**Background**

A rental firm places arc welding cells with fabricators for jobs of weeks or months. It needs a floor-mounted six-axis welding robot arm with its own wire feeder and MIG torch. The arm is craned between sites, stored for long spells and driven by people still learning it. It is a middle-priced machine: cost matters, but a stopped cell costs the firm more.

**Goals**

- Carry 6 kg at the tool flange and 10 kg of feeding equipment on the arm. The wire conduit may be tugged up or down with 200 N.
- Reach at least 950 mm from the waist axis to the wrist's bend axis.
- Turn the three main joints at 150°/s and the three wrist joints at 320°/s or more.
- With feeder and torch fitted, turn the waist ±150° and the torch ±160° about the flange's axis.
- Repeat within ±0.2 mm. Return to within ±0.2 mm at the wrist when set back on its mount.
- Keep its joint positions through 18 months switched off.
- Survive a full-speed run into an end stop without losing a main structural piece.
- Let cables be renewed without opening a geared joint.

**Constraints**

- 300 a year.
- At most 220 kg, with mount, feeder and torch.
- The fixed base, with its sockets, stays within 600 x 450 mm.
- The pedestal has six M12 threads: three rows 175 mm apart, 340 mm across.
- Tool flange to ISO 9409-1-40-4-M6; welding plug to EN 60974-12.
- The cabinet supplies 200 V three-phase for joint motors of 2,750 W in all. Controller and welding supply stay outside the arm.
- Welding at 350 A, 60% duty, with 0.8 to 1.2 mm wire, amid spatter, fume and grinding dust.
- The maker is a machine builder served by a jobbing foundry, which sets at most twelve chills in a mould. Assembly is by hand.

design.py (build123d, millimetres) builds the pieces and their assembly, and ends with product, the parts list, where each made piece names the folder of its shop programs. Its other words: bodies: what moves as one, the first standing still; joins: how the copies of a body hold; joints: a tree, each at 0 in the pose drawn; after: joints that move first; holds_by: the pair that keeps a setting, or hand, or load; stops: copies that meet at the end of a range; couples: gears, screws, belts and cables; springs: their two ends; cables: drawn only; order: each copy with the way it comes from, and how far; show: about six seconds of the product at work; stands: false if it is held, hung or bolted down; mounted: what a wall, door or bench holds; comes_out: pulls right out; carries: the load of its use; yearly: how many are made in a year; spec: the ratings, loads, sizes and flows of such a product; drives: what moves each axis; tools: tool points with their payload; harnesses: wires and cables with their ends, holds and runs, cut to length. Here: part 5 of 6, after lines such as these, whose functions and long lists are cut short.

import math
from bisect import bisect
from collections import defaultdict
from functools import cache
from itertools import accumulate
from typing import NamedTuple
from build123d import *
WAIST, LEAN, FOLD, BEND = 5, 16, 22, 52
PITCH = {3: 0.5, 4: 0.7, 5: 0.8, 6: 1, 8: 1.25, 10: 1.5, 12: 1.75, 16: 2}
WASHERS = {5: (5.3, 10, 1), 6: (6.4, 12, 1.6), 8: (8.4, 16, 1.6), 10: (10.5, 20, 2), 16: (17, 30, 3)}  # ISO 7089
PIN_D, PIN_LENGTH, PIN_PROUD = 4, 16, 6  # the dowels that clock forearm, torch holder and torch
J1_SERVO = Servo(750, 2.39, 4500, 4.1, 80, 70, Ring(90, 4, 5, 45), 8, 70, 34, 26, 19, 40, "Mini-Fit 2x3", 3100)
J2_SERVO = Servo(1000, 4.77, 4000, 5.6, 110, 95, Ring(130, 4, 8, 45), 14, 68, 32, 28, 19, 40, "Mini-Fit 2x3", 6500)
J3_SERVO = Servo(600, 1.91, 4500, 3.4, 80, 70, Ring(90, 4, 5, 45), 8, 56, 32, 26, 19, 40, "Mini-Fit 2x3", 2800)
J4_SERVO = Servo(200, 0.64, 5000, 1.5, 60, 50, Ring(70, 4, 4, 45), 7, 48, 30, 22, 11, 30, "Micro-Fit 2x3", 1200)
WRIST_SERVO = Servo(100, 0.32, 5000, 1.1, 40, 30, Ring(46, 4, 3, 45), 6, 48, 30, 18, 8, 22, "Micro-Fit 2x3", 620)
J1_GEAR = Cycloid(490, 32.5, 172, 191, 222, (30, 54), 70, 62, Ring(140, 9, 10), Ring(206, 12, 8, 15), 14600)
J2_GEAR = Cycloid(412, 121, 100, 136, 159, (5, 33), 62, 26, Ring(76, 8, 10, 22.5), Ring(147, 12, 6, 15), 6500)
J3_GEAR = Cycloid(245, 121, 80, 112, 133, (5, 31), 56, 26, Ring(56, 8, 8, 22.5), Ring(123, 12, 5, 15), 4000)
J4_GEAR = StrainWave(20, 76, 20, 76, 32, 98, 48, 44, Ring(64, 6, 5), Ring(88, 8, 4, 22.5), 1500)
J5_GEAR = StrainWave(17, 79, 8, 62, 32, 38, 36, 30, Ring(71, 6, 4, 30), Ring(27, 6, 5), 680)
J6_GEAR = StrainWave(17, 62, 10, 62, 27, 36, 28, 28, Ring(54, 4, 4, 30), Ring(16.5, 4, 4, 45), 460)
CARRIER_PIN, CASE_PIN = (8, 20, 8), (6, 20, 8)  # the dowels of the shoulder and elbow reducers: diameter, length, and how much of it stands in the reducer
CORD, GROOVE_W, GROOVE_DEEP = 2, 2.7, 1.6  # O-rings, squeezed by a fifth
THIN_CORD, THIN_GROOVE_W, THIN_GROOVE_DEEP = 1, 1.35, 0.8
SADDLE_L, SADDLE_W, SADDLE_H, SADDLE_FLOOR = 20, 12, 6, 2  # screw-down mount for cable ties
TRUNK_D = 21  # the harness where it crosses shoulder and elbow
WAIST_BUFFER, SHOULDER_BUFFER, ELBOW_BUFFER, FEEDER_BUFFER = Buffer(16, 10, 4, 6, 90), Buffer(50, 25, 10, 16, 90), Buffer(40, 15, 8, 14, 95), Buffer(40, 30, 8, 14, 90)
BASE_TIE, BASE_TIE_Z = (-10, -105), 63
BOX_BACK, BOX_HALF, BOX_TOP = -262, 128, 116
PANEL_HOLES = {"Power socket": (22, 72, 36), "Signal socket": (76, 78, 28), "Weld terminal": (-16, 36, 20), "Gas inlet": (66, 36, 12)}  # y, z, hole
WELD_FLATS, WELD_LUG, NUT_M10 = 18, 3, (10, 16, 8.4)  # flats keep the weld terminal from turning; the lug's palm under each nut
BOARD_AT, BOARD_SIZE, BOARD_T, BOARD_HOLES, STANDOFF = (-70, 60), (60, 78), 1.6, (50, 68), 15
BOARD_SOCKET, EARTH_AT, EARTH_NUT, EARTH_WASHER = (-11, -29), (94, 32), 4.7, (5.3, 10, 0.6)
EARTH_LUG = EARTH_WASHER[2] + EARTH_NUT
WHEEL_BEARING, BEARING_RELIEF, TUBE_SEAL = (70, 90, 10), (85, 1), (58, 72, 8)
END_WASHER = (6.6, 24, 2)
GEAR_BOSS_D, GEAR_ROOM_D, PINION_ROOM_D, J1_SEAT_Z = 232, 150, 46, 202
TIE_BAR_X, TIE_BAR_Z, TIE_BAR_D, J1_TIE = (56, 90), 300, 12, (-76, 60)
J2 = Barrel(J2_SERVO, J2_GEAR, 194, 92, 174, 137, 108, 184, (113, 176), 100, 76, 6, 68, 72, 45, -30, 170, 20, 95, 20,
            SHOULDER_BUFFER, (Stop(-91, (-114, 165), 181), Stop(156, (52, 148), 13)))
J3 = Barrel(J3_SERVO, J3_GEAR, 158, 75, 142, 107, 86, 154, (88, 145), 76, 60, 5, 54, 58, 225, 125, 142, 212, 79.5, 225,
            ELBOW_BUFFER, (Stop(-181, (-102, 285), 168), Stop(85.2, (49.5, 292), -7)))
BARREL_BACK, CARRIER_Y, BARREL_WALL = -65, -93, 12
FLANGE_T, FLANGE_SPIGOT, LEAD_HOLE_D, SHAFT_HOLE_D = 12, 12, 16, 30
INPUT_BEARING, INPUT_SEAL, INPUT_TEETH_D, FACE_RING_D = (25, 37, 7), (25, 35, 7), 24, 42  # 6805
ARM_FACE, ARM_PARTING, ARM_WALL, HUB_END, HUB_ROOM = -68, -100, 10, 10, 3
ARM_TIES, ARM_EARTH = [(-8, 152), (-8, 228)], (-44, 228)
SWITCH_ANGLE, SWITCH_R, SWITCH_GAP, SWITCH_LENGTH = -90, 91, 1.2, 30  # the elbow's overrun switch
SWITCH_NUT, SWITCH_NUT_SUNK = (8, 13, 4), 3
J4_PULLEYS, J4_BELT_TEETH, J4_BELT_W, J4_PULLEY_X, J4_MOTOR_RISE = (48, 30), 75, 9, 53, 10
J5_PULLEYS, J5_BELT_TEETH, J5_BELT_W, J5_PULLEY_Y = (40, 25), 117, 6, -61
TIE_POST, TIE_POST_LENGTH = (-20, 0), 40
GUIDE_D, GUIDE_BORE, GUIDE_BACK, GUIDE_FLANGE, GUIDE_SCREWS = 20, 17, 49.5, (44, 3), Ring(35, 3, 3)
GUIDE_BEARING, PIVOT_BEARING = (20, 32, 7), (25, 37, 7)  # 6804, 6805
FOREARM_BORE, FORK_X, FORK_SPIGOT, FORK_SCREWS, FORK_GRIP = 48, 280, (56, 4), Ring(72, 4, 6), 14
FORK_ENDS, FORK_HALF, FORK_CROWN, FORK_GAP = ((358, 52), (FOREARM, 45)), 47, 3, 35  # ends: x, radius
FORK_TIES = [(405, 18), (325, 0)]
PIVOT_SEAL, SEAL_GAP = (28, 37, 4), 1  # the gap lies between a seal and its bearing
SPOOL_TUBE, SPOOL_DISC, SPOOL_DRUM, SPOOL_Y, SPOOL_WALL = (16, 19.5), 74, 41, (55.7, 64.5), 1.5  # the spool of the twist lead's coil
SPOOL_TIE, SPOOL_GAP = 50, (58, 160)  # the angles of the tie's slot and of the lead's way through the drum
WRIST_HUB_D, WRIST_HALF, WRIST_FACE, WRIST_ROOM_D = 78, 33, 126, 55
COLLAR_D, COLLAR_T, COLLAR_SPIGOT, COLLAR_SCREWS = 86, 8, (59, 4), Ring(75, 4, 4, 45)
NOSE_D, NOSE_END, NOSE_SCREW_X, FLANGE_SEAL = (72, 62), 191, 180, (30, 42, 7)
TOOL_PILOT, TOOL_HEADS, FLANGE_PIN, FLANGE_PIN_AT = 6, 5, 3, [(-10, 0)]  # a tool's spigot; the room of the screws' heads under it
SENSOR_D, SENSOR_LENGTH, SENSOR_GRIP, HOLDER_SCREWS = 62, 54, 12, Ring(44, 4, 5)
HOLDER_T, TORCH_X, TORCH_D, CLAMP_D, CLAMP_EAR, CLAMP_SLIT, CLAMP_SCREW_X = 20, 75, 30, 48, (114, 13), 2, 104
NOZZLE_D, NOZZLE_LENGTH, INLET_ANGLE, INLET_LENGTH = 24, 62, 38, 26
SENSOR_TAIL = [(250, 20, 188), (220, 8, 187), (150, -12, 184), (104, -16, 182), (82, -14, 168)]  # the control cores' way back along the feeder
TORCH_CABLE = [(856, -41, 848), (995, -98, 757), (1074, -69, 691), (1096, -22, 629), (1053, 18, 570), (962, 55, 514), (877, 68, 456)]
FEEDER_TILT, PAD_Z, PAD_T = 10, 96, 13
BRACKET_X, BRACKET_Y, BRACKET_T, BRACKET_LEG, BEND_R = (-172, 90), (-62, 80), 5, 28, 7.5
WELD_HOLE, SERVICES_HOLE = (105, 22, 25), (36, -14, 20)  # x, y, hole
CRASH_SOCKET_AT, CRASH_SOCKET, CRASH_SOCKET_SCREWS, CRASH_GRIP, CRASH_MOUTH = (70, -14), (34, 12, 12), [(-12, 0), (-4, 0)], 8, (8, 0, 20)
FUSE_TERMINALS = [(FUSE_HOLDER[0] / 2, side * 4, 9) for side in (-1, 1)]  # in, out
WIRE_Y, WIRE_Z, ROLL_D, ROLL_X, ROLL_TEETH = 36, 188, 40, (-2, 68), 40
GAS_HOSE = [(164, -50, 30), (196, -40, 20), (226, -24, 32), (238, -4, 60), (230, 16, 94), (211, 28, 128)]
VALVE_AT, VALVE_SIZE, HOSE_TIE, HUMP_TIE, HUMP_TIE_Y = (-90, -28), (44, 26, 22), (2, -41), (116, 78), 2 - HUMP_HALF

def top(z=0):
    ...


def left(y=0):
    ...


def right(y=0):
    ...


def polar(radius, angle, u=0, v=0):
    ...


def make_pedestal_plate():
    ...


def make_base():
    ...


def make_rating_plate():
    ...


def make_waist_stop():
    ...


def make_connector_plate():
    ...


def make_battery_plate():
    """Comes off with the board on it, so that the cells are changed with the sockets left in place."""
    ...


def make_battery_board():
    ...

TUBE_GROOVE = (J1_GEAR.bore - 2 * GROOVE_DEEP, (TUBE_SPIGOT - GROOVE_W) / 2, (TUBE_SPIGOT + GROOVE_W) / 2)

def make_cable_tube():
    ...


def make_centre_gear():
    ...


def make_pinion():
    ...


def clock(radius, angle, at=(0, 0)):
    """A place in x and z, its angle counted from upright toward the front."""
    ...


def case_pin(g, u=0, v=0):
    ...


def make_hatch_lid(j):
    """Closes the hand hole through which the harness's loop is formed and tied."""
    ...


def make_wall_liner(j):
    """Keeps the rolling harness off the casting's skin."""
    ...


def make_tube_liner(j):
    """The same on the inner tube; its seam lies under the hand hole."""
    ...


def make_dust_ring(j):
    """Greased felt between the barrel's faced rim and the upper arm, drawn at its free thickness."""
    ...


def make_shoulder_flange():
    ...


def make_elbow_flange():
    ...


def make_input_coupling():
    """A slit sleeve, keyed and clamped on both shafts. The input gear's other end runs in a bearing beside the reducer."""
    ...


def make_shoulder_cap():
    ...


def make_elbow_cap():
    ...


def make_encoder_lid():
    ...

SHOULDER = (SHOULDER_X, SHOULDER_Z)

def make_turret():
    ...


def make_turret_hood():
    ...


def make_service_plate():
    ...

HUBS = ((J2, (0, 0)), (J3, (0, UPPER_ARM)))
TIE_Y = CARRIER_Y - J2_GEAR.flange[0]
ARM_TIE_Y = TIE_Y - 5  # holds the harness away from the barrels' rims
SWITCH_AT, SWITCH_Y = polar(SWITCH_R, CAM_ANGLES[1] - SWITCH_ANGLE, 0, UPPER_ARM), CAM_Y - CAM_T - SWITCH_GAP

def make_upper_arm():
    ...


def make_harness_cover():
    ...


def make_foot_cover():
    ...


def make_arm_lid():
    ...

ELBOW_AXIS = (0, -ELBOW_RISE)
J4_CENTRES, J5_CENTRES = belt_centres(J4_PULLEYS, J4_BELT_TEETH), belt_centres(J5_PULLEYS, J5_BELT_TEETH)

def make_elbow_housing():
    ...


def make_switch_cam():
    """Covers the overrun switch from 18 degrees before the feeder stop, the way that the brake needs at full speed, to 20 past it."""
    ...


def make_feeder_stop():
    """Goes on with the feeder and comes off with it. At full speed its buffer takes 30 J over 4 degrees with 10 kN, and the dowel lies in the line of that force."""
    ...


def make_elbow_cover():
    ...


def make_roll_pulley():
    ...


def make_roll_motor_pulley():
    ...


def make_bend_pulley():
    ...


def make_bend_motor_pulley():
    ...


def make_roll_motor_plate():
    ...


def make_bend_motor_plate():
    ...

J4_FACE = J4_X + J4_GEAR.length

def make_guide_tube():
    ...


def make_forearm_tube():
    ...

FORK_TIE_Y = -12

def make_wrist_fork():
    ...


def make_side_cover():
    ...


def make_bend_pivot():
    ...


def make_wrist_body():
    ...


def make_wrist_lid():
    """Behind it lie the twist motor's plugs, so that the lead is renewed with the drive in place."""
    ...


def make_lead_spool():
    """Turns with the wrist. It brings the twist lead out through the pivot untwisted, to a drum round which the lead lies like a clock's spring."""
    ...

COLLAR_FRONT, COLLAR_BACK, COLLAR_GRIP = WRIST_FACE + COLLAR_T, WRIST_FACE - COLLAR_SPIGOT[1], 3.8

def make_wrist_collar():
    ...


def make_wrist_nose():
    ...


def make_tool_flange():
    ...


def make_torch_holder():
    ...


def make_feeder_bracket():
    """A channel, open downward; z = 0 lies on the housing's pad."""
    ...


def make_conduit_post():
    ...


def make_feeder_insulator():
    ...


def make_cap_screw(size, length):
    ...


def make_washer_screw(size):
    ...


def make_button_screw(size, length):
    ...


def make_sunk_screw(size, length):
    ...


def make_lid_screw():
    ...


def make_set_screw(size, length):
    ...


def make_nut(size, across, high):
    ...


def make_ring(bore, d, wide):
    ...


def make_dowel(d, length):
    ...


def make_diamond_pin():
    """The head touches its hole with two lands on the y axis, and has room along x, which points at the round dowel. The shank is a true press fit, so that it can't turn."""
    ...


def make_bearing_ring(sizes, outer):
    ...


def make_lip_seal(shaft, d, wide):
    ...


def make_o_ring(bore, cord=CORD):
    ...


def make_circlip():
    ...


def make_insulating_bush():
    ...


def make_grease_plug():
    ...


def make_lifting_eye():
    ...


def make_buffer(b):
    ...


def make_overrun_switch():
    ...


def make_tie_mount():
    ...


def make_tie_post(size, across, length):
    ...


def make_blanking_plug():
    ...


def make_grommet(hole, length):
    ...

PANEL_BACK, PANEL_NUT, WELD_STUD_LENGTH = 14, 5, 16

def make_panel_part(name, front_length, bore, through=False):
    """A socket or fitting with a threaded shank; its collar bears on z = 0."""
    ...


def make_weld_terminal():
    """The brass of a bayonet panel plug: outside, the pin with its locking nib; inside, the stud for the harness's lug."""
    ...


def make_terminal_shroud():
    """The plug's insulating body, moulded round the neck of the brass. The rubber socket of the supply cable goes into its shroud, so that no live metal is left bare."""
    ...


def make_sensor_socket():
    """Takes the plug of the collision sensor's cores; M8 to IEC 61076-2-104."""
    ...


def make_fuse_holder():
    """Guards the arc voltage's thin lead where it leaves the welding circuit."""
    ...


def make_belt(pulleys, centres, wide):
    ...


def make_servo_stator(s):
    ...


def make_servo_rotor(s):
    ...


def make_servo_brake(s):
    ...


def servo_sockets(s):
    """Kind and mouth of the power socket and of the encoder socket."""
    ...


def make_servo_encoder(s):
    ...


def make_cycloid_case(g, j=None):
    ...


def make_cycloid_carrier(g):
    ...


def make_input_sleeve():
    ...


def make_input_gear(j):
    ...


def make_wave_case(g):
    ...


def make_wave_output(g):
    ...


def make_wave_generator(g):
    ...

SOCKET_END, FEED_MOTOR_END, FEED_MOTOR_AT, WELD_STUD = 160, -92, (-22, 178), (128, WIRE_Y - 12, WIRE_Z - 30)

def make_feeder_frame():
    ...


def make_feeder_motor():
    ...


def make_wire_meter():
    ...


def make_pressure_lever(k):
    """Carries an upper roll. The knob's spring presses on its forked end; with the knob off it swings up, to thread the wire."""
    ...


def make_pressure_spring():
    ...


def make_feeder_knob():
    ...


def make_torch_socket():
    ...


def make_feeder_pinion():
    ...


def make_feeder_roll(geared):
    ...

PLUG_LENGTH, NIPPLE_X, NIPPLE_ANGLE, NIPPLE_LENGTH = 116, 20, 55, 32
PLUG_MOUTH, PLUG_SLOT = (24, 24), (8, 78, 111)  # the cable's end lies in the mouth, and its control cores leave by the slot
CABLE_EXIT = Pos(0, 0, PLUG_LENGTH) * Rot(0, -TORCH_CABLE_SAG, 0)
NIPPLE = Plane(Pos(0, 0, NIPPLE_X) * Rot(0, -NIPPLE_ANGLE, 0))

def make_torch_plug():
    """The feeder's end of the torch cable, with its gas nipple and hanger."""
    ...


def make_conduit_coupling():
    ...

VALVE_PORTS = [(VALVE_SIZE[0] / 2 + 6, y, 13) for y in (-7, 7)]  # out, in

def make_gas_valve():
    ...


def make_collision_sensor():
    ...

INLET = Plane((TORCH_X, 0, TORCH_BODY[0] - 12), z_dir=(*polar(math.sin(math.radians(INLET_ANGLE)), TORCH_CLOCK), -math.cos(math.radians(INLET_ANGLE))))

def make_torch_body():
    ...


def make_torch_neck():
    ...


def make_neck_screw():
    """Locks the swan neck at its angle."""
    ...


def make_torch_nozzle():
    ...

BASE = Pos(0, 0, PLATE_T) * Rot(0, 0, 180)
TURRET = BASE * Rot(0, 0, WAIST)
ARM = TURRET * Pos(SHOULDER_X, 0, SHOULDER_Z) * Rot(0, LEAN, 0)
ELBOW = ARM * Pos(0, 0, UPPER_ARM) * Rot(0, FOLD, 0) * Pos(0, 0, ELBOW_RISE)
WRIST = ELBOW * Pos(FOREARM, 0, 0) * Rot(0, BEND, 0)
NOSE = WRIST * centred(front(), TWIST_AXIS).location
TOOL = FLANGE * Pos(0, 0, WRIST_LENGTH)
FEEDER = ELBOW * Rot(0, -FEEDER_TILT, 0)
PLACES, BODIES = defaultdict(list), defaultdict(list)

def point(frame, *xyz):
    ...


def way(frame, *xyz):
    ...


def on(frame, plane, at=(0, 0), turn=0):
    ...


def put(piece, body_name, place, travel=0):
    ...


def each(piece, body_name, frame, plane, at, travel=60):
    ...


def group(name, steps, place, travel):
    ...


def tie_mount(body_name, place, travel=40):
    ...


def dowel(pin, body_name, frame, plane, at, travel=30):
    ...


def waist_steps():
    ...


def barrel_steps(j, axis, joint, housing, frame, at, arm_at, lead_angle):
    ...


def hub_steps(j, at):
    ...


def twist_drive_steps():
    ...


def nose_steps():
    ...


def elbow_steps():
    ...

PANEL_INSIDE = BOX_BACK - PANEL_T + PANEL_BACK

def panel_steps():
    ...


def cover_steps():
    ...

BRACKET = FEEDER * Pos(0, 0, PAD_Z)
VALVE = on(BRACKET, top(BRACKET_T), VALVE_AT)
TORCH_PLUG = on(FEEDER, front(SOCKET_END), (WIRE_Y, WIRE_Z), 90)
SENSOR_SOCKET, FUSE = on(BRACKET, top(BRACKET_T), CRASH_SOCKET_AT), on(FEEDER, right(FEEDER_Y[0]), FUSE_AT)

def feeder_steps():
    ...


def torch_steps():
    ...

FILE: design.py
ORDER = [
    *waist_steps(),
    *barrel_steps(J2, "J2", "Shoulder", "turret", TURRET, SHOULDER, HUBS[0][1], 180),
    *group("upper arm", [put("Upper arm", "upper arm", ARM), *[dowel(CASE_PIN, "upper arm", ARM, left(CARRIER_Y - j.gear.flange[1]), case_pin(j.gear, *at), 80) for j, at in HUBS]], on(ARM, right()), 110),
    *hub_steps(*HUBS[0]),
    *[s for at in ARM_TIES for s in tie_mount("upper arm", on(ARM, left(ARM_TIE_Y), at, 90), 60)],
    put("Earth lock washer", "upper arm", on(ARM, left(TIE_Y), ARM_EARTH), 60),
    put("Earth stud", "upper arm", on(ARM, left(TIE_Y + EARTH_WASHER[2] + 1), ARM_EARTH), 60),
    put("Overrun switch", "upper arm", on(ARM, left(SWITCH_Y), SWITCH_AT), 40),
    put("Switch nut", "upper arm", on(ARM, left(ARM_FACE - SWITCH_NUT_SUNK), SWITCH_AT), 20),
    *group("elbow", elbow_steps(), on(ARM, left()), 110),
    *hub_steps(*HUBS[1]),
    *tie_mount("turret", on(TURRET, top(J1_SEAT_Z), J1_TIE), 200),
    *group("twist drive", twist_drive_steps(), NOSE, 120),
    each("Screw M4x12", "wrist", NOSE, top(WRIST_FACE + COLLAR_GRIP), COLLAR_SCREWS.at(), 90),
    *nose_steps(),
    *panel_steps(),
    *cover_steps(),
    *feeder_steps(),
    *torch_steps(),
]


# ================================================================ wiring; inside the arm
# The controller and the welding supply stand in their own cabinets, so every rail begins at the connector plate:
#   200 V three-phase, one servo amplifier an axis   Power socket   J1 4.1 A, J2 5.6 A, J3 3.4 A, J4 1.5 A, J5 and J6 1.1 A; three times that for seconds
#   24 V brakes, one output an axis                  Power socket   0.8 A at most each; the stop circuit cuts amplifiers and brake outputs together
#   24 V wire feed amplifier, 24 V valve output      Power socket   feed motor 2.7 A, gas valve 0.2 A
#   arc voltage input, to 113 V                      Power socket   from the torch socket, through a fuse of 0.5 A beside it
#   5 V encoder supply, RS-485 inputs                Signal socket  0.1 A each: six servos, and the feed motor's tacho
#   24 V input of the stop circuit                   Signal socket  collision sensor, by the torch cable's control cores, their own M8 plug and the sensor socket; the elbow's overrun switch
#   protective earth                                 Power socket   studs in base and upper arm; every other link through the motor that it carries
#   3.6 V backup                                     Battery board  50 uA for each servo's encoder: 3.35 V at the plug, two years switched off on 2 x 2.6 Ah
#   welding current, 350 A at 60% duty               Weld terminal  torch socket, torch cable, contact tip; it returns through the work
# Every signal runs in a screened cable, whose screen has a pin in each plug and is earthed in the cabinet. Power and signals never share a plug on the way to a servo.
class Harness:
    def __init__(self, name, after):
        self.words = {"name": name, "after": after, "ends": {}, "holds": {}, "runs": [], "wires": [], "cables": []}
        self.used = defaultdict(int)

    def end(self, key, copy, by, frame, at, out, row=None, **words):
        self.words["ends"][key] = {**({"on": copy} if copy else {}), "by": by, "at": point(frame, *at), "out": way(frame, *out), **({"row": way(frame, *row)} if row else {}), **words}

    def hold(self, key, frame, at, along, **words):
        self.words["holds"][key] = {"at": point(frame, *at), "along": way(frame, *along), **words}

    def run(self, start, stop, *points, **words):
        self.words["runs"].append({"via": [start, CUT_LENGTHS.get(stop, 0), *points, stop], **words})

    def pin(self, key):
        self.used[key] += 1
        return str(self.used[key])

    def wires(self, start, stop, size, amps, kind="PTFE flex", **colours):
        self.words["wires"] += [[net, f"{start}.{self.pin(start)}", f"{stop}.{self.pin(stop)}", f"{size} {kind} {colour}", *[amps] * bool(amps)] for net, colour in colours.items()]

    def cable(self, kind, d, start, stop, amps=0.01, **colours):
        cores = [[net, self.pin(start), self.pin(stop), colour, amps] for net, colour in colours.items()]
        self.words["cables"].append({"kind": kind, "d": d, "from": start, "to": stop, **({"cores": cores} if cores else {})})

    def screened(self, start, stop, amps, **colours):
        self.cable(f"{len(colours)}x0.08 screened twisted robot cable", 3 if len(colours) > 2 else 2.6, start, stop, amps, **colours, SCREEN="green")

    def servo_wires(self, axis, s, supply, signals, battery, motor, encoder):
        size = "AWG16" if s.amps > 5 else "AWG18" if s.amps > 4 else "AWG20" if s.amps > 2 else "AWG24"
        self.wires(supply, motor, size, s.amps, **{f"{axis}_U": "red", f"{axis}_V": "white", f"{axis}_W": "black"})
        self.wires(supply, motor, size, 0, PE="green-yellow")
        self.wires(supply, motor, "AWG26", 0.8 if s.amps > 2 else 0.3, **{f"{axis}_BRAKE+": "yellow", f"{axis}_BRAKE-": "blue"})
        self.screened(signals, encoder, 0.1, **{"+5V": "red", "0V": "black", f"{axis}_DATA+": "white", f"{axis}_DATA-": "blue"})
        self.cable("2x0.08 twisted pair robot cable", 1.6, battery, encoder, 0.001, **{"BAT+": "pink", "BAT-": "grey"})

    def weld_leads(self, start, stop, count, size):
        self.words["wires"] += [["WELD", start, stop, f"{size} black", WELD_AMPS / count] for _ in range(count)]

    def weld_lug(self, key, copy, frame, at, out, stud, **words):
        """One tube lug of 70 mm2, crimped on all the leads."""
        self.end(key, copy, "ring M10", frame, at, out, stud, amps=350, mm2=WELD_LEADS * WELD_MM2, **words)

    def plug_pair(self, key, mate, plugs, out, row, **words):
        for kind, (by, at) in zip(("power", "signals"), plugs):
            self.end(f"{key} {kind}", None, by, ELBOW, at, out, row, mates=f"{mate} {kind}", **words)

    def servo_ends(self, axis, s, piece, copy, *approach):
        """Two plugs at the encoder, and the breakout beside the motor that they hang on."""
        frame, side = PLACES[f"{piece} encoder"][copy - 1], s.square / 2 + 4.5
        self.hold(axis, *(approach or (frame, (side, 0, s.stator + s.brake - 22), (0, 0, 1))))
        for name, (kind, at) in zip(("motor", "encoder"), servo_sockets(s)):
            self.end(f"{axis} {name}", f"{piece} encoder-{copy}", kind, frame, at, (1, 0, 0), (0, 1, 0), fitted_in_place=True)
            self.run(axis, f"{axis} {name}", *([] if approach else along(frame, (side, at[1] * 0.8, at[2] - 10))))


def along(frame, *points):
    return [point(frame, *p) for p in points]


def round_barrel(at, radius, angle, y):
    x, z = clock(radius, angle, at)
    return x, y, z


def tangent(angle):
    return round_barrel((0, 0), 1, angle + 90, 0)


def rolling_loop(harness, j, frame, at, arm_angle, fixed, moving):
    """Two ties, and between them a U that rolls round the barrel's inner tube. The points run from the barrel's tie to the arm's.
    The harness is drawn in, laid and tied through the barrel's hand hole, so it is renewed without taking the joint apart."""
    near, far, r, angle = j.face - BARREL_WALL - TIED, TIE_Y + TIED, j.loop_r - 1, j.moving_tie + arm_angle
    for (key, mount), a, y in ((fixed, j.fixed_tie, near), (moving, angle, far)):
        harness.hold(key, frame, round_barrel(at, r, a, y), tangent(a), tie=f"Tie mount-{mount}")
    turn, half = (j.fixed_tie + angle - LOOP_WRAP) / 2, (near - LOOP_LIFT - far) / 2
    bow = [(turn - math.degrees(u / r), far + half + v) for u, v in (clock(half, a) for a in range(0, 181, 30))]
    legs = [[(a, y) for a in range(round(turn) + 25, round(tie) - 10, 25)] for tie, y in ((j.fixed_tie, near - LOOP_LIFT / 2), (angle, far))]
    return along(frame, *[round_barrel(at, r, a, y) for a, y in legs[0][::-1] + bow + legs[1]])


TIED = SADDLE_H + TRUNK_D / 2  # a bundle's middle above its mount's foot
LOOP_WRAP, LOOP_LIFT = 265, 10  # the two legs of a U together, in degrees; how far its bow keeps off the barrel's floor
COIL_R, COIL_Y, COIL_WRAP = (35, SPOOL_DRUM / 2 + 3.2), 60.4, 560  # the twist lead's coil: outer and inner radius, and its angle as drawn
SERVICE_LOOP = [(-135, 38, 30), (-95, 52, 18), (-70, 22, 14), (-95, -25, 14), (-92, -72, 16), (-55, -100, 34)]  # lets the connector plate come 100 off, to be wired
WRIST_PLUGS, TWIST_PLUGS = [("Micro-Fit 2x6", (-48, -18, 4)), ("DF11 2x7", (-48, -39, 4))], [("Micro-Fit 2x3", (364, 55, 20)), ("DF11 2x4", (364, 55, 32))]
WELD_AMPS, WELD_LEADS, WELD_MM2 = 271, 12, 6  # 350 A at 60% duty heats as 271 A without end; leads side by side in one lug bend more easily than a thick one
CUT_LENGTHS = {  # of each run, by the end or hold that it leads to
    "power": 88, "signals": 114, "gas": 105, "weld": 125, "battery": 170, "earth": 140, "base": 355, "waist": 570,
    "turret": 58, "hood": 310, "J1": 100, "J1 motor": 45, "J1 encoder": 49, "J2": 210, "J2 motor": 51, "J2 encoder": 57,
    "shoulder": 245, "arm foot": 565, "arm 1": 110, "arm 2": 77, "arm earth": 80, "switch": 130, "arm head": 159, "elbow": 440,
    "housing": 133, "J3": 205, "J3 motor": 45, "J3 encoder": 49, "J4": 51, "J4 motor": 33, "J4 encoder": 45, "wrist power": 70, "wrist signals": 100,
    "bracket": 230, "feeder": 190, "valve": 90, "valve inlet": 69, "socket": 265, "stud": 43, "fuse": 125, "crash": 95, "fuse inlet": 42,
    "arm power": 100, "arm signals": 150, "fork": 340, "J5": 45, "J5 motor": 25, "J5 encoder": 27, "twist power": 65, "twist signals": 70,
    "forearm power": 35, "forearm signals": 42, "spool": 366, "J6": 85, "J6 motor": 42, "J6 encoder": 49,
    "breakout": 22, "torch": 980, "sensor plug": 240, "body": 125, "hose": 65, "hump": 160, "nipple": 270,
}


def arm_harness():
    """Where it crosses waist, shoulder and elbow the trunk has no sleeve: its strands lie loose and greased between two ties, and each bends and twists by itself."""
    h = Harness("Arm", "@tool flange")
    for axis, s in (("J1", J1_SERVO), ("J2", J2_SERVO), ("J3", J3_SERVO), ("J4", J4_SERVO)):
        h.servo_wires(axis, s, "power", "signals", "battery", f"{axis} motor", f"{axis} encoder")
        h.servo_ends(axis, s, f"{axis} motor", 1, *((ELBOW, (-54, 2, -14), (0, 0, 1)) if s is J4_SERVO else ()))
    for axis in ("J5", "J6"):
        h.servo_wires(axis, WRIST_SERVO, "power", "signals", "battery", "wrist power", "wrist signals")
    h.wires("power", "earth", "2.5 mm2", 0, PE="green-yellow")
    h.wires("power", "arm earth", "AWG16", 0, PE="green-yellow")
    h.wires("power", "feeder", "AWG22", 2.7, **{"FEED+": "red", "FEED-": "black"})
    h.screened("signals", "feeder", 0.05, **{"+5V": "red", "0V": "black", "TACHO": "violet"})
    h.wires("power", "valve", "AWG26", 0.2, **{"GAS+": "orange", "GAS-": "blue"})
    h.weld_leads("weld.1", "stud.1", WELD_LEADS, f"{WELD_MM2} mm2 PTFE flex")
    h.wires("power", "fuse", "AWG26", 0.01, ARC="brown")
    h.screened("signals", "crash", 0.01, CRASH1="white", CRASH2="brown")
    h.screened("signals", "switch", 0.02, **{"STOP+": "brown", "STOP-": "blue", "OVERRUN": "black"})
    h.cable("PTFE hose 6x4", 6, "gas", "valve inlet")

    for key, name, by, columns in (("power", "Power socket", "solder", 7), ("signals", "Signal socket", "solder", 6), ("gas", "Gas inlet", "fitting", 0)):
        y, z, d = PANEL_HOLES[name]
        grid = {str(k + 1): point(BASE, PANEL_INSIDE, y + d / 9 * (k % columns - (columns - 1) / 2), z + d / 9 * (k // columns - columns / 2 + 1)) for k in range(h.used[key] * bool(columns))}
        h.end(key, f"{name}-1", by, BASE, (PANEL_INSIDE, y, z), (1, 0, 0), **({"pins": grid} if grid else {}))
        h.run("box", key)
    h.weld_lug("weld", "Weld terminal-1", BASE, (PANEL_INSIDE, *PANEL_HOLES["Weld terminal"][:2]), (0, 0, 1), (1, 0, 0))
    h.run("box", "weld", *along(BASE, (-200, -4, 68), (-222, -14, 88), (-242, -16, 76)), cover="sleeve")
    h.words["ends"]["battery"] = {"board": "Battery board-1", "ref": "J1"}
    h.end("earth", "Earth stud-2", "ring M5", BASE, (BOX_BACK + EARTH_LUG, *EARTH_AT), (0, 0, 1), (1, 0, 0))
    h.hold("box", BASE, (-175, 8, 47), (1, 0, 0))
    h.hold("base", BASE, (*BASE_TIE, BASE_TIE_Z - TIED - 1), (1, 0, 0), tie="Tie mount-1")
    h.run("box", "battery")
    h.run("box", "earth", *along(BASE, (-215, 50, 56), (-240, 88, 62)))
    h.run("box", "base", *along(BASE, *SERVICE_LOOP), cover="sleeve")

    h.hold("waist", TURRET, (TIE_BAR_X[0] + 8, *polar(TIE_BAR_D / 2 + TRUNK_D / 2 + 2, 65, 0, TIE_BAR_Z)), (1, 0.3, -0.2), tie="Turret-1")
    h.hold("hood", TURRET, (*J1_TIE, J1_SEAT_Z + SADDLE_H + 4.5), (1, 0, 0), tie="Tie mount-10")
    h.hold("turret", TURRET, (112, 32, 296), (1, 0.4, -0.3))
    h.run("base", "waist", *along(BASE, (40, -96, 34), (62, -58, 18), (38, -20, 16), (6, -3, 34)), *along(TURRET, (0, 0, 70), (0, 0, 225), (0, 0, 268), (7, 0, 298), (32, 4, 318)))
    h.run("waist", "turret", cover="sleeve")
    h.run("turret", "hood", *along(TURRET, (140, 62, 280), (125, 92, 262), (60, 90, 236), (-20, 68, 216)), cover="sleeve")
    h.run("hood", "J1", *along(TURRET, (-100, 58, 222), (-98, 50, 255)), cover="sleeve")
    h.run("turret", "J2", *along(TURRET, (148, 52, 305), (158, 62, 334), *[round_barrel(SHOULDER, r, 180, y) for r, y in ((J2.lead_r, 78), (J2.lead_r, 104), (62, 125))]), cover="sleeve")

    shoulder = rolling_loop(h, J2, TURRET, SHOULDER, LEAN, ("shoulder", 2), ("arm foot", 3))
    elbow = rolling_loop(h, J3, ELBOW, ELBOW_AXIS, -FOLD, ("elbow", 6), ("arm head", 7))
    for k, (x, z) in enumerate(ARM_TIES):
        h.hold(f"arm {k + 1}", ARM, (x, ARM_TIE_Y + TIED, z), (0, 0, 1), tie=f"Tie mount-{k + 4}")
    h.run("turret", "shoulder", *along(TURRET, (160, 52, 302), (192, 56, 334), *[round_barrel(SHOULDER, J2.loop_r, a, 60) for a in (125, 100, 75)]), cover="sleeve")
    h.run("shoulder", "arm foot", *shoulder)
    h.run("arm foot", "arm 1", *along(ARM, *[(x, ARM_TIE_Y + TIED, z) for x, z in ((-12, 82), (-2, 115))]), cover="sleeve")
    h.run("arm 1", "arm 2", cover="sleeve")
    h.end("arm earth", "Earth stud-1", "ring M5", ARM, (ARM_EARTH[0], TIE_Y + EARTH_WASHER[2], ARM_EARTH[1]), (0.3, 0, -1), (0, 1, 0))
    h.run("arm 1", "arm earth")
    h.end("switch", "Overrun switch-1", "lead", ARM, (SWITCH_AT[0], SWITCH_Y - SWITCH_LENGTH, SWITCH_AT[1]), (0, -1, 0))
    h.run("arm 2", "switch", *along(ARM, (-24, -98, 262), (-40, -122, 292)))
    h.run("arm 2", "arm head", *along(ARM, *[(x, ARM_TIE_Y + TIED, z) for x, z in ((-4, 280), (0, 315), (18, 344))]), cover="sleeve")
    h.run("arm head", "elbow", *elbow[::-1])

    h.hold("housing", ELBOW, (-40, 26, -52), (0.1, -0.5, 1))
    h.plug_pair("wrist", "Wrist.arm", WRIST_PLUGS, (0, 0, -1), (0, 1, 0), body="elbow housing")
    h.run("elbow", "housing", *along(ELBOW, *[round_barrel(ELBOW_AXIS, J3.loop_r, a, y) for a, y in ((255, 47), (285, 45))], (-47, 38, -82)), cover="sleeve")
    h.run("housing", "J3", *along(ELBOW, (-28, 22, -32), (-8, 28, -36), (0, 42, -62), *[round_barrel(ELBOW_AXIS, r, 0, y) for r, y in ((J3.lead_r, 60), (J3.lead_r - 1, 87), (45, 106))]), cover="sleeve")
    h.run("housing", "J4")
    h.run("housing", "wrist power", *along(ELBOW, (-44, 2, -30)))
    h.run("housing", "wrist signals", *along(ELBOW, (-42, 2, -33), (-46, -28, -26)))

    h.hold("bracket", FEEDER, (4, -14, 116), (-1, 0, 0))
    h.hold("socket", FEEDER, (WELD_HOLE[0] + 3, WELD_HOLE[1] + 1, PAD_Z + 14), (0.4, 0.1, 1))
    h.end("feeder", "Feeder motor-1", "Micro-Fit 2x4", FEEDER, (FEED_MOTOR_END, *FEED_MOTOR_AT), (-1, 0, 0), (0, 1, 0), fitted_in_place=True, after="Torch plug-1")
    h.end("valve", "Gas valve-1", "screw", VALVE, (12, 0, VALVE_SIZE[2] + 10), (1, 0, 0), (0, 0, 1), pitch=5, after="Torch plug-1")
    h.end("valve inlet", "Gas valve-1", "fitting", VALVE, VALVE_PORTS[1], (1, 0, 0), after="Torch plug-1")
    h.weld_lug("stud", "Torch socket-1", FEEDER, WELD_STUD, (-0.3, 0, -1), (0, 1, 0), after="Torch plug-1")
    h.end("fuse", "Fuse holder-1", "screw", FUSE, FUSE_TERMINALS[1], (1, 0, 0), after="Torch plug-1")
    h.end("crash", "Sensor socket-1", "screw", SENSOR_SOCKET, (CRASH_SOCKET[0] / 2, 0, CRASH_SOCKET[2] / 2), (1, 0, 0), (0, 1, 0), pitch=3.5, after="Torch plug-1")
    h.run("housing", "bracket", *along(ELBOW, (-22, 6, -22), (-10, 2, 10), (12, -8, 42)), *along(FEEDER, *[(*SERVICES_HOLE[:2], z) for z in (PAD_Z - 20, PAD_Z + 4)], (24, -14, 114)), cover="sleeve")
    h.run("bracket", "feeder", *along(FEEDER, (-40, -4, 120), (-100, -6, 132), (-124, -16, 160)), cover="sleeve")
    h.run("bracket", "valve", cover="sleeve")
    h.run("bracket", "valve inlet")
    h.run("housing", "socket", *along(ELBOW, (-34, 13, -22), (-30, 12, 15), (-12, 13, 44), (20, 18, 57), (58, 22, 67)), *along(FEEDER, (96, 22, 64), (*WELD_HOLE[:2], PAD_Z - PAD_T)), cover="sleeve")
    h.run("socket", "stud", cover="sleeve")
    h.run("socket", "fuse", *along(FEEDER, (118, 6, 140), (120, -3, 180), (116, -1, 204)))
    h.run("socket", "crash", *along(FEEDER, (116, 12, 130), (120, -8, 122), (108, -14, 108)))
    return h.words


def sense_harness():
    h = Harness("Sense lead", "Torch plug-1")
    h.end("tap", "Torch socket-1", "screw", FEEDER, (WELD_STUD[0], WELD_STUD[1] - 7, WIRE_Z), (0, -1, 0))
    h.end("fuse inlet", "Fuse holder-1", "screw", FUSE, FUSE_TERMINALS[0], (1, 0, 0))
    h.wires("tap", "fuse inlet", "AWG20", 0.01, WELD="brown")
    h.run("tap", "fuse inlet")
    return h.words


def wrist_harness():
    h = Harness("Wrist", "@elbow")
    h.servo_wires("J5", WRIST_SERVO, "arm power", "arm signals", "arm signals", "J5 motor", "J5 encoder")
    h.servo_wires("J6", WRIST_SERVO, "arm power", "arm signals", "arm signals", "twist power", "twist signals")
    h.plug_pair("twist", "Twist lead.forearm", TWIST_PLUGS, (-1, 0, 0), (0, 0, 1), body="forearm", after="@twist drive")
    h.plug_pair("arm", "Arm.wrist", WRIST_PLUGS, (0, 0, 1), (0, 1, 0), body="elbow housing")
    h.hold("roll", ELBOW, (14, TIE_POST[0] + 8, TIE_POST[1]), (1, 0, 0), tie="Tie post-1")
    h.hold("fork", ELBOW, (FORK_TIES[1][0], FORK_TIE_Y + SADDLE_H + 4, FORK_TIES[1][1]), (1, 0, 0), tie="Tie mount-9")
    h.servo_ends("J5", WRIST_SERVO, "Wrist motor", 1, ELBOW, (333, 30, 0), (-0.5, 1, 0))
    h.run("roll", "arm power", *along(ELBOW, (-8, -13, 2), (-22, -16, 18), (-32, -18, 33), (-45, -18, 29)))
    h.run("roll", "arm signals", *along(ELBOW, (-6, -16, 3), (-14, -26, 22), (-26, -36, 40), (-44, -39, 32)))
    h.run("roll", "fork", *along(ELBOW, *[(x, 0, 0) for x in (GUIDE_BACK - 4, J4_FACE, FORK_X)]), cover="sleeve")
    h.run("fork", "J5", *along(ELBOW, (338, 10, 0)))
    h.run("J5", "twist power", *along(ELBOW, (325, 44, 4), (332, 55, 16)))
    h.run("J5", "twist signals", *along(ELBOW, (326, 47, 7), (339, 55, 25)))
    return h.words


def twist_harness():
    """Unplugs under the left side cover. Between its ties on cheek and spool it lies in a flat coil, which the bend's travel winds and unwinds without twisting it.
    The ties are closed last: until then the coil's length lets the plugs hang out of the wrist's bore, to meet the motor before that slides in.
    Later the lead is renewed through the opening under the wrist lid, with the twist drive in place."""
    h, spool = Harness("Twist lead", "@elbow"), WRIST * Rot(0, SPOOL_TIE, 0)
    h.servo_wires("J6", WRIST_SERVO, "forearm power", "forearm signals", "forearm signals", "J6 motor", "J6 encoder")
    h.plug_pair("forearm", "Wrist.twist", TWIST_PLUGS, (1, 0, 0), (0, 0, 1), body="forearm", after="@twist drive")
    h.hold("cheek", ELBOW, (FORK_TIES[0][0], FORK_HALF + SADDLE_H + 3, FORK_TIES[0][1]), (1, 0, 0), tie="Tie mount-8", after="@twist drive")
    h.hold("spool", spool, (COIL_R[1], COIL_Y, 0), (0, 0, -1), tie="Lead spool-1", after="@twist drive")
    h.servo_ends("J6", WRIST_SERVO, "Wrist motor", 2, WRIST, (4, 8, 0), (1, -0.8, -0.2))
    h.run("cheek", "forearm power")
    h.run("cheek", "forearm signals")
    coil = [polar(COIL_R[1] + (COIL_R[0] - COIL_R[1]) * angle / COIL_WRAP, angle) for angle in range(COIL_WRAP, 0, -30)]
    h.run("cheek", "spool", *along(spool, *[(x, COIL_Y, z) for x, z in coil]), cover="sleeve")
    h.run("spool", "J6", *along(spool, (19, 60, -12), (6, 59, -16), (-5, 53, -10), (-6, 44, -1)), *along(WRIST, (-3, 32, 2), (-3, 20, 0)), cover="sleeve")
    return h.words


def torch_harness():
    """The cores leave the sleeve ahead of the power pin and end in a plug of their own. The cable is long enough to wrap round the wrist, but near the ends of the wrist's ranges it bends too tightly to feed wire."""
    h = Harness("Torch", "Torch nozzle-1")
    h.end("plug", "Torch plug-1", "solder", TORCH_PLUG * CABLE_EXIT, (0, 0, -PLUG_MOUTH[1]), (0, 0, 1))
    h.end("torch", "Torch body-1", "mould", on(TOOL, INLET), (0, 0, INLET_LENGTH), (0, 0, 1))
    h.end("sensor plug", "Sensor socket-1", "M8 3", SENSOR_SOCKET, CRASH_MOUTH, (0, 0, 1), fitted_in_place=True)
    h.hold("breakout", TORCH_PLUG * CABLE_EXIT, (0, 0, 0), (0, 0, 1))
    h.cable("2x0.25 robot cable", 3.4, "sensor plug", "torch", CRASH1="white", CRASH2="brown")
    h.weld_leads("plug.1", "torch.3", 5, "10 mm2 silicone flex")
    h.cable("PTFE hose 6x4", 6, "plug", "torch")
    h.cable("PTFE hose 6x2", 6, "plug", "torch")
    h.run("plug", "breakout", cover="brown sleeve")
    h.run("breakout", "torch", *along(TURRET, *TORCH_CABLE), cover="brown sleeve")
    h.run("breakout", "sensor plug", *along(FEEDER, *SENSOR_TAIL))
    return h.words


def sensor_harness():
    h = Harness("Sensor lead", "Torch nozzle-1")
    h.end("sensor", "Collision sensor-1", "lead", TOOL, (0, -SENSOR_D / 2, 24), (0, -1, 0))
    h.end("body", "Torch body-1", "screw", TOOL, (TORCH_X, -TORCH_D / 2 - 2, 42), (0, -1, 0))
    h.cable("2x0.25 robot cable", 4, "sensor", "body", CRASH1="white", CRASH2="brown")
    h.run("sensor", "body", *along(TOOL, (14, -56, 28), (45, -60, 36), (70, -42, 41)))
    return h.words


def gas_harness():
    h = Harness("Gas hose", "Torch plug-1")
    h.end("outlet", "Gas valve-1", "fitting", VALVE, VALVE_PORTS[0], (1, 0, 0))
    h.end("nipple", "Torch plug-1", "fitting", on(TORCH_PLUG, NIPPLE), (0, 0, NIPPLE_LENGTH), (0, 0, 1))
    h.cable("white PU hose 8x5", 8, "outlet", "nipple")
    h.hold("hose", BRACKET, (*HOSE_TIE, BRACKET_T + SADDLE_H + 4), (1, 0, 0), tie="Tie mount-11")
    h.run("outlet", "hose")
    h.hold("hump", ELBOW, (HUMP_TIE[0], HUMP_TIE_Y - SADDLE_H - 4, HUMP_TIE[1]), (1, 0, -0.7), tie="Tie mount-12")
    h.run("hose", "hump", *along(FEEDER, (50, -46, 110), (92, -52, 104)))
    h.run("hump", "nipple", *along(FEEDER, *GAS_HOSE))
    return h.words


HARNESSES = [arm_harness(), wrist_harness(), twist_harness(), torch_harness(), sensor_harness(), sense_harness(), gas_harness()]


def placed(name, piece):
    return [place * piece for place in PLACES[name]]


if __name__ == "__main__":
    assembly = Compound(children=[
        *placed("Pedestal plate", make_pedestal_plate()),  # Pedestal plate
        *placed("Turret", make_turret()),  # Turret
        *placed("Cable tube seal", make_lip_seal(*TUBE_SEAL)),  # Cable tube seal
        *placed("J1 reducer case", make_cycloid_case(J1_GEAR)),  # J1 reducer case
        *placed("J1 reducer carrier", make_cycloid_carrier(J1_GEAR)),  # J1 reducer carrier
        *placed("J1 reducer input sleeve", make_input_sleeve()),  # J1 reducer input sleeve
        *placed("O-ring 188x2", make_o_ring(J1_GEAR.body_d - 2 * GROOVE_DEEP)),  # O-ring 188x2
        *placed("Centre gear", make_centre_gear()),  # Centre gear
        *placed("Centre gear bearing outer ring", make_bearing_ring(WHEEL_BEARING, True)),  # Centre gear bearing outer ring
        *placed("Centre gear bearing inner ring", make_bearing_ring(WHEEL_BEARING, False)),  # Centre gear bearing inner ring
        *placed("Cable tube", make_cable_tube()),  # Cable tube
        *placed("O-ring 59x2", make_o_ring(TUBE_GROOVE[0])),  # O-ring 59x2
        *placed("Base", make_base()),  # Base
        *placed("Tie mount", make_tie_mount()),  # Tie mount
        *placed("Waist stop", make_waist_stop()),  # Waist stop
        *placed("Grease plug", make_grease_plug()),  # Grease plug
        *placed("O-ring 70x1", make_o_ring(J1_SERVO.pilot, THIN_CORD)),  # O-ring 70x1
        *placed("J1 motor stator", make_servo_stator(J1_SERVO)),  # J1 motor stator
        *placed("J1 motor rotor", make_servo_rotor(J1_SERVO)),  # J1 motor rotor
        *placed("J1 motor brake", make_servo_brake(J1_SERVO)),  # J1 motor brake
        *placed("J1 motor encoder", make_servo_encoder(J1_SERVO)),  # J1 motor encoder
        *placed("Pinion", make_pinion()),  # Pinion
        *placed("End washer", make_ring(*END_WASHER)),  # End washer
        *placed("Lifting eye", make_lifting_eye()),  # Lifting eye
        *placed("Input seal", make_lip_seal(*INPUT_SEAL)),  # Input seal
        *placed("Input bearing outer ring", make_bearing_ring(INPUT_BEARING, True)),  # Input bearing outer ring
        *placed("Input bearing inner ring", make_bearing_ring(INPUT_BEARING, False)),  # Input bearing inner ring
        *placed("O-ring 38x2", make_o_ring(FACE_RING_D - 2 * CORD)),  # O-ring 38x2
        *placed("J2 reducer case", make_cycloid_case(J2_GEAR, J2)),  # J2 reducer case
        *placed("J2 reducer carrier", make_cycloid_carrier(J2_GEAR)),  # J2 reducer carrier
        *placed("J2 reducer input gear", make_input_gear(J2)),  # J2 reducer input gear
        *placed("O-ring 133x2", make_o_ring(J2_GEAR.body_d - 2 * GROOVE_DEEP)),  # O-ring 133x2
        *placed("Shoulder flange", make_shoulder_flange()),  # Shoulder flange
        *placed("Lead grommet", make_grommet(LEAD_HOLE_D, FLANGE_T + BARREL_WALL)),  # Lead grommet
        *placed("J2 motor stator", make_servo_stator(J2_SERVO)),  # J2 motor stator
        *placed("J2 motor rotor", make_servo_rotor(J2_SERVO)),  # J2 motor rotor
        *placed("J2 motor brake", make_servo_brake(J2_SERVO)),  # J2 motor brake
        *placed("J2 motor encoder", make_servo_encoder(J2_SERVO)),  # J2 motor encoder
        *placed("Input coupling", make_input_coupling()),  # Input coupling
        *placed("Waist buffer", make_buffer(WAIST_BUFFER)),  # Waist buffer
        *placed("Rating plate", make_rating_plate()),  # Rating plate
        *placed("Shoulder buffer", make_buffer(SHOULDER_BUFFER)),  # Shoulder buffer
        *placed("Shoulder wall liner", make_wall_liner(J2)),  # Shoulder wall liner
        *placed("Shoulder tube liner", make_tube_liner(J2)),  # Shoulder tube liner
        *placed("Shoulder dust ring", make_dust_ring(J2)),  # Shoulder dust ring
        *placed("Shoulder hatch lid", make_hatch_lid(J2)),  # Shoulder hatch lid
        *placed("Elbow buffer", make_buffer(ELBOW_BUFFER)),  # Elbow buffer
        *placed("Elbow wall liner", make_wall_liner(J3)),  # Elbow wall liner
        *placed("Elbow tube liner", make_tube_liner(J3)),  # Elbow tube liner
        *placed("Elbow dust ring", make_dust_ring(J3)),  # Elbow dust ring
        *placed("Elbow hatch lid", make_hatch_lid(J3)),  # Elbow hatch lid
        *placed("Overrun switch", make_overrun_switch()),  # Overrun switch
        *placed("Switch nut", make_nut(*SWITCH_NUT)),  # Switch nut
        *placed("Switch cam", make_switch_cam()),  # Switch cam
        *placed("Feeder stop", make_feeder_stop()),  # Feeder stop
        *placed("Feeder buffer", make_buffer(FEEDER_BUFFER)),  # Feeder buffer
        *placed("Feeder stop screw", make_cap_screw(10, 40)),  # Feeder stop screw
        *placed("Upper arm", make_upper_arm()),  # Upper arm
        *placed("Earth lock washer", make_ring(*EARTH_WASHER)),  # Earth lock washer
        *placed("Earth stud", make_cap_screw(5, 16)),  # Earth stud
        *placed("Elbow housing", make_elbow_housing()),  # Elbow housing
        *placed("J3 reducer case", make_cycloid_case(J3_GEAR, J3)),  # J3 reducer case
        *placed("J3 reducer carrier", make_cycloid_carrier(J3_GEAR)),  # J3 reducer carrier
        *placed("J3 reducer input gear", make_input_gear(J3)),  # J3 reducer input gear
        *placed("O-ring 109x2", make_o_ring(J3_GEAR.body_d - 2 * GROOVE_DEEP)),  # O-ring 109x2
        *placed("Elbow flange", make_elbow_flange()),  # Elbow flange
        *placed("J3 motor stator", make_servo_stator(J3_SERVO)),  # J3 motor stator
        *placed("J3 motor rotor", make_servo_rotor(J3_SERVO)),  # J3 motor rotor

        *placed("J3 motor brake", make_servo_brake(J3_SERVO)),  # J3 motor brake
        *placed("J3 motor encoder", make_servo_encoder(J3_SERVO)),  # J3 motor encoder
        *placed("Wrist fork", make_wrist_fork()),  # Wrist fork
        *placed("Forearm tube", make_forearm_tube()),  # Forearm tube
        *placed("Wrist body", make_wrist_body()),  # Wrist body
        *placed("Wrist lid", make_wrist_lid()),  # Wrist lid
        *placed("J5 reducer circular spline", make_wave_case(J5_GEAR)),  # J5 reducer circular spline
        *placed("J5 reducer flexspline", make_wave_output(J5_GEAR)),  # J5 reducer flexspline
        *placed("J5 reducer wave generator", make_wave_generator(J5_GEAR)),  # J5 reducer wave generator
        *placed("Pivot bearing outer ring", make_bearing_ring(PIVOT_BEARING, True)),  # Pivot bearing outer ring
        *placed("Pivot bearing inner ring", make_bearing_ring(PIVOT_BEARING, False)),  # Pivot bearing inner ring
        *placed("Bend pivot", make_bend_pivot()),  # Bend pivot
        *placed("Bend motor plate", make_bend_motor_plate()),  # Bend motor plate
        *placed("Wrist motor stator", make_servo_stator(WRIST_SERVO)),  # Wrist motor stator
        *placed("Wrist motor rotor", make_servo_rotor(WRIST_SERVO)),  # Wrist motor rotor
        *placed("Wrist motor brake", make_servo_brake(WRIST_SERVO)),  # Wrist motor brake
        *placed("Wrist motor encoder", make_servo_encoder(WRIST_SERVO)),  # Wrist motor encoder
        *placed("Bend motor pulley", make_bend_motor_pulley()),  # Bend motor pulley
        *placed("Bend belt", make_belt(J5_PULLEYS, J5_CENTRES, J5_BELT_W)),  # Bend belt
        *placed("Bend pulley", make_bend_pulley()),  # Bend pulley
        *placed("J4 reducer circular spline", make_wave_case(J4_GEAR)),  # J4 reducer circular spline
        *placed("J4 reducer flexspline", make_wave_output(J4_GEAR)),  # J4 reducer flexspline
        *placed("J4 reducer wave generator", make_wave_generator(J4_GEAR)),  # J4 reducer wave generator
        *placed("Guide tube", make_guide_tube()),  # Guide tube
        *placed("Roll pulley", make_roll_pulley()),  # Roll pulley
        *placed("Guide bearing outer ring", make_bearing_ring(GUIDE_BEARING, True)),  # Guide bearing outer ring
        *placed("Guide bearing inner ring", make_bearing_ring(GUIDE_BEARING, False)),  # Guide bearing inner ring
        *placed("Circlip", make_circlip()),  # Circlip
        *placed("Roll belt", make_belt(J4_PULLEYS, J4_CENTRES, J4_BELT_W)),  # Roll belt
        *placed("Roll motor plate", make_roll_motor_plate()),  # Roll motor plate
        *placed("J4 motor stator", make_servo_stator(J4_SERVO)),  # J4 motor stator
        *placed("J4 motor rotor", make_servo_rotor(J4_SERVO)),  # J4 motor rotor
        *placed("J4 motor brake", make_servo_brake(J4_SERVO)),  # J4 motor brake
        *placed("J4 motor encoder", make_servo_encoder(J4_SERVO)),  # J4 motor encoder
        *placed("Roll motor pulley", make_roll_motor_pulley()),  # Roll motor pulley
        *placed("Tie post", make_tie_post(4, 7, TIE_POST_LENGTH)),  # Tie post
        *placed("Pivot seal", make_lip_seal(*PIVOT_SEAL)),  # Pivot seal
        *placed("Lead spool", make_lead_spool()),  # Lead spool
        *placed("Wrist collar", make_wrist_collar()),  # Wrist collar
        *placed("J6 reducer circular spline", make_wave_case(J6_GEAR)),  # J6 reducer circular spline
        *placed("J6 reducer flexspline", make_wave_output(J6_GEAR)),  # J6 reducer flexspline
        *placed("J6 reducer wave generator", make_wave_generator(J6_GEAR)),  # J6 reducer wave generator
        *placed("Wrist nose", make_wrist_nose()),  # Wrist nose
        *placed("Flange seal", make_lip_seal(*FLANGE_SEAL)),  # Flange seal
        *placed("Tool flange", make_tool_flange()),  # Tool flange
        *placed("Power socket", make_panel_part("Power socket", 26, 32)),  # Power socket
        *placed("Signal socket", make_panel_part("Signal socket", 22, 24)),  # Signal socket
        *placed("Weld terminal", make_weld_terminal()),  # Weld terminal
        *placed("Terminal shroud", make_terminal_shroud()),  # Terminal shroud
        *placed("Gas inlet", make_panel_part("Gas inlet", 18, 4, True)),  # Gas inlet
        *placed("Connector plate", make_connector_plate()),  # Connector plate
        *placed("Battery plate", make_battery_plate()),  # Battery plate
        *placed("Standoff", make_nut(3, 5.5, STANDOFF)),  # Standoff
        *placed("Battery board", make_battery_board()),  # Battery board
        *placed("Turret hood", make_turret_hood()),  # Turret hood
        *placed("Service plate", make_service_plate()),  # Service plate
        *placed("Blanking plug", make_blanking_plug()),  # Blanking plug
        *placed("Shoulder cap", make_shoulder_cap()),  # Shoulder cap
        *placed("Harness cover", make_harness_cover()),  # Harness cover
        *placed("Arm lid", make_arm_lid()),  # Arm lid
        *placed("Foot cover", make_foot_cover()),  # Foot cover
        *placed("Elbow cap", make_elbow_cap()),  # Elbow cap
        *placed("Encoder lid", make_encoder_lid()),  # Encoder lid
        *placed("Lid screw", make_lid_screw()),  # Lid screw
        *placed("Elbow cover", make_elbow_cover()),  # Elbow cover
        *placed("Side cover", make_side_cover()),  # Side cover
        *placed("Weld lead grommet", make_grommet(WELD_HOLE[2], PAD_T - 3)),  # Weld lead grommet
        *placed("Feeder bracket", make_feeder_bracket()),  # Feeder bracket
        *placed("Feeder insulator", make_feeder_insulator()),  # Feeder insulator
        *placed("Feeder frame", make_feeder_frame()),  # Feeder frame
        *placed("Feeder motor", make_feeder_motor()),  # Feeder motor
        *placed("Wire meter", make_wire_meter()),  # Wire meter
        *placed("Torch socket", make_torch_socket()),  # Torch socket
        *placed("Feeder knob", make_feeder_knob()),  # Feeder knob
        *placed("Inlet pressure lever", make_pressure_lever(0)),  # Inlet pressure lever
        *placed("Outlet pressure lever", make_pressure_lever(1)),  # Outlet pressure lever
        *placed("Pressure spring", make_pressure_spring()),  # Pressure spring
        *placed("Feeder pinion", make_feeder_pinion()),  # Feeder pinion
        *placed("Feed roll", make_feeder_roll(True)),  # Feed roll
        *placed("Pressure roll", make_feeder_roll(False)),  # Pressure roll
        *placed("Insulating bush", make_insulating_bush()),  # Insulating bush
        *placed("Fuse holder", make_fuse_holder()),  # Fuse holder
        *placed("Sensor socket", make_sensor_socket()),  # Sensor socket
        *placed("Gas valve", make_gas_valve()),  # Gas valve
        *placed("Conduit post", make_conduit_post()),  # Conduit post
        *placed("Conduit coupling", make_conduit_coupling()),  # Conduit coupling
        *placed("Services grommet", make_grommet(SERVICES_HOLE[2], PAD_T)),  # Services grommet
        *placed("Torch plug", make_torch_plug()),  # Torch plug
        *placed("Collision sensor", make_collision_sensor()),  # Collision sensor
        *placed("Torch holder", make_torch_holder()),  # Torch holder
        *placed("Torch body", make_torch_body()),  # Torch body
        *placed("Torch neck", make_torch_neck()),  # Torch neck
        *placed("Neck screw", make_neck_screw()),  # Neck screw
        *placed("Torch nozzle", make_torch_nozzle()),  # Torch nozzle
        *placed("Button screw M3x6", make_button_screw(3, 6)),  # Button screw M3x6
        *placed("Button screw M4x8", make_button_screw(4, 8)),  # Button screw M4x8
        *placed("Button screw M6x8", make_button_screw(6, 8)),  # Button screw M6x8
        *placed("Dowel 3x10", make_dowel(FLANGE_PIN, 10)),  # Dowel 3x10
        *placed("Dowel 4x16", make_dowel(PIN_D, PIN_LENGTH)),  # Dowel 4x16
        *placed("Dowel 6x16", make_dowel(6, 16)),  # Dowel 6x16
        *placed("Dowel 6x20", make_dowel(*CASE_PIN[:2])),  # Dowel 6x20
        *placed("Dowel 8x20", make_dowel(*CARRIER_PIN[:2])),  # Dowel 8x20
        *placed("Dowel 10x24", make_dowel(10, 24)),  # Dowel 10x24
        *placed("Diamond pin", make_diamond_pin()),  # Diamond pin
        *placed("Washer screw M5", make_washer_screw(5)),  # Washer screw M5
        *placed("Washer screw M6", make_washer_screw(6)),  # Washer screw M6
        *placed("Washer screw M8", make_washer_screw(8)),  # Washer screw M8
        *placed("Lock nut M12", make_nut(12, 17, PANEL_NUT)),  # Lock nut M12
        *placed("Lock nut M16", make_nut(16, 22, PANEL_NUT)),  # Lock nut M16
        *placed("Lock nut M20", make_nut(20, 26, PANEL_NUT)),  # Lock nut M20
        *placed("Lock nut M28", make_nut(28, 34, PANEL_NUT)),  # Lock nut M28
        *placed("Lock nut M36", make_nut(36, 43, PANEL_NUT)),  # Lock nut M36
        *placed("Nut M5", make_nut(5, 8, EARTH_NUT)),  # Nut M5
        *placed("Nut M6", make_nut(6, 10, 5.2)),  # Nut M6
        *placed("Nut M10", make_nut(*NUT_M10)),  # Nut M10
        *placed("Screw M3x8", make_cap_screw(3, 8)),  # Screw M3x8
        *placed("Screw M3x10", make_cap_screw(3, 10)),  # Screw M3x10
        *placed("Screw M3x12", make_cap_screw(3, 12)),  # Screw M3x12
        *placed("Screw M4x10", make_cap_screw(4, 10)),  # Screw M4x10
        *placed("Screw M4x12", make_cap_screw(4, 12)),  # Screw M4x12
        *placed("Screw M4x16", make_cap_screw(4, 16)),  # Screw M4x16
        *placed("Screw M4x25", make_cap_screw(4, 25)),  # Screw M4x25
        *placed("Screw M4x30", make_cap_screw(4, 30)),  # Screw M4x30
        *placed("Screw M4x45", make_cap_screw(4, 45)),  # Screw M4x45
        *placed("Screw M5x10", make_cap_screw(5, 10)),  # Screw M5x10
        *placed("Screw M5x12", make_cap_screw(5, 12)),  # Screw M5x12
        *placed("Screw M5x16", make_cap_screw(5, 16)),  # Screw M5x16
        *placed("Screw M5x20", make_cap_screw(5, 20)),  # Screw M5x20
        *placed("Screw M5x25", make_cap_screw(5, 25)),  # Screw M5x25
        *placed("Screw M5x30", make_cap_screw(5, 30)),  # Screw M5x30
        *placed("Screw M6x16", make_cap_screw(6, 16)),  # Screw M6x16
        *placed("Screw M6x20", make_cap_screw(6, 20)),  # Screw M6x20
        *placed("Screw M6x25", make_cap_screw(6, 25)),  # Screw M6x25
        *placed("Screw M6x30", make_cap_screw(6, 30)),  # Screw M6x30
        *placed("Screw M8x25", make_cap_screw(8, 25)),  # Screw M8x25
        *placed("Screw M8x40", make_cap_screw(8, 40)),  # Screw M8x40
        *placed("Screw M10x25", make_cap_screw(10, 25)),  # Screw M10x25
        *placed("Screw M10x40", make_cap_screw(10, 40)),  # Screw M10x40
        *placed("Screw M16x35", make_cap_screw(16, 35)),  # Screw M16x35
        *placed("Set screw M3x6", make_set_screw(3, 6)),  # Set screw M3x6
        *placed("Set screw M3x10", make_set_screw(3, 10)),  # Set screw M3x10
        *placed("Set screw M5x6", make_set_screw(5, 6)),  # Set screw M5x6
        *placed("Sunk screw M4x10", make_sunk_screw(4, 10)),  # Sunk screw M4x10
        *placed("Washer M6", make_ring(*WASHERS[6])),  # Washer M6
        *placed("Washer M10", make_ring(*WASHERS[10])),  # Washer M10
        *placed("Washer M16", make_ring(*WASHERS[16])),  # Washer M16
    ])

WHITE, GREY, DARK = "#e6e5d8 paint", "#9c9b95 paint", "#55554f paint"
IRON, CAST, ALU, STEEL, SHEET, GEAR_STEEL = "cast iron", "aluminium A356", "aluminium 6061-T6", "steel C45", "mild steel S235", "case-hardening steel 16MnCr5"
STRONG_SHEET, COVER_PLASTIC = "structural steel S355", "PC-ABS V0"
TOUGH_IRON = "ductile iron"  # EN-GJS-500-7: the turret takes the blows of the waist's and the shoulder's stops
MADE = {
    "Pedestal plate": (SHEET, DARK), "Base": (IRON, DARK), "Waist stop": (SHEET, "blackened steel"), "Rating plate": ("aluminium 5052-H32", "aluminium"), "Connector plate": (SHEET, "zinc steel"),
    "Battery plate": (SHEET, "zinc steel"), "Battery board": ("FR4", "green plastic"),
    "Cable tube": (STEEL, "blackened steel"), "Centre gear": (GEAR_STEEL, "steel"), "Pinion": (GEAR_STEEL, "steel"),
    "Turret": (TOUGH_IRON, GREY), "Turret hood": (CAST, GREY), "Service plate": (SHEET, "#4d4b40 paint"),
    "Shoulder flange": (STEEL, "blackened steel"), "Elbow flange": (STEEL, "blackened steel"), "Input coupling": ("alloy steel 42CrMo4", "steel"),
    "Shoulder cap": (COVER_PLASTIC, "black plastic"), "Elbow cap": (COVER_PLASTIC, "black plastic"), "Encoder lid": ("aluminium 5052-H32", "aluminium"),
    "Upper arm": (CAST, "#cfcfc2 paint"), "Harness cover": (SHEET, "#cfcfc2 paint"), "Foot cover": (SHEET, "#cfcfc2 paint"), "Arm lid": (SHEET, "black paint"),
    "Shoulder hatch lid": (SHEET, GREY), "Elbow hatch lid": (SHEET, WHITE), "Shoulder dust ring": ("felt", "grey felt"), "Elbow dust ring": ("felt", "grey felt"),
    **{f"{joint} {liner} liner": ("PET", "white plastic") for joint in ("Shoulder", "Elbow") for liner in ("wall", "tube")},
    "Elbow housing": (CAST, WHITE), "Elbow cover": (COVER_PLASTIC, "#e6e5d8 plastic"), "Roll motor plate": (SHEET, "zinc steel"), "Roll pulley": (ALU, "aluminium"),
    "Roll motor pulley": (ALU, "aluminium"), "Guide tube": (STEEL, "blackened steel"),
    "Forearm tube": (ALU, WHITE), "Wrist fork": (CAST, WHITE), "Side cover": (CAST, WHITE), "Bend motor plate": (SHEET, "zinc steel"), "Bend pulley": (ALU, "aluminium"),
    "Bend motor pulley": (ALU, "aluminium"), "Bend pivot": (STEEL, "blackened steel"),
    "Wrist body": (CAST, WHITE), "Wrist lid": (SHEET, WHITE), "Wrist collar": (ALU, WHITE), "Wrist nose": (ALU, WHITE), "Tool flange": ("alloy steel 42CrMo4", "blackened steel"),
    "Torch holder": (ALU, "aluminium"), "Feeder bracket": (STRONG_SHEET, WHITE), "Conduit post": (STRONG_SHEET, "zinc steel"), "Feeder insulator": ("phenolic laminate", "#d8cdb0 plastic"),
    "Feeder stop": (ALU, "aluminium"), "Switch cam": (SHEET, "zinc steel"), "Lead spool": ("PA12", "white plastic"),
}


def bought(name, finish="steel", grams=0, material="steel", threads=()):
    return {"bought": name, "finish": finish, "material": material, **({"grams": round(grams)} if grams else {}), **({"threads": list(threads)} if threads else {})}


def female(size, at, z0, z1, pitch=0):
    return [{"male": False, "d": size, "pitch": pitch or PITCH[size], "from": [u, v, z0], "to": [u, v, z1]} for u, v in at]


def male(size, z0, z1, pitch=0, at=(0, 0)):
    return [{"male": True, "d": size, "pitch": pitch or PITCH[size], "from": [*at, z0], "to": [*at, z1]}]
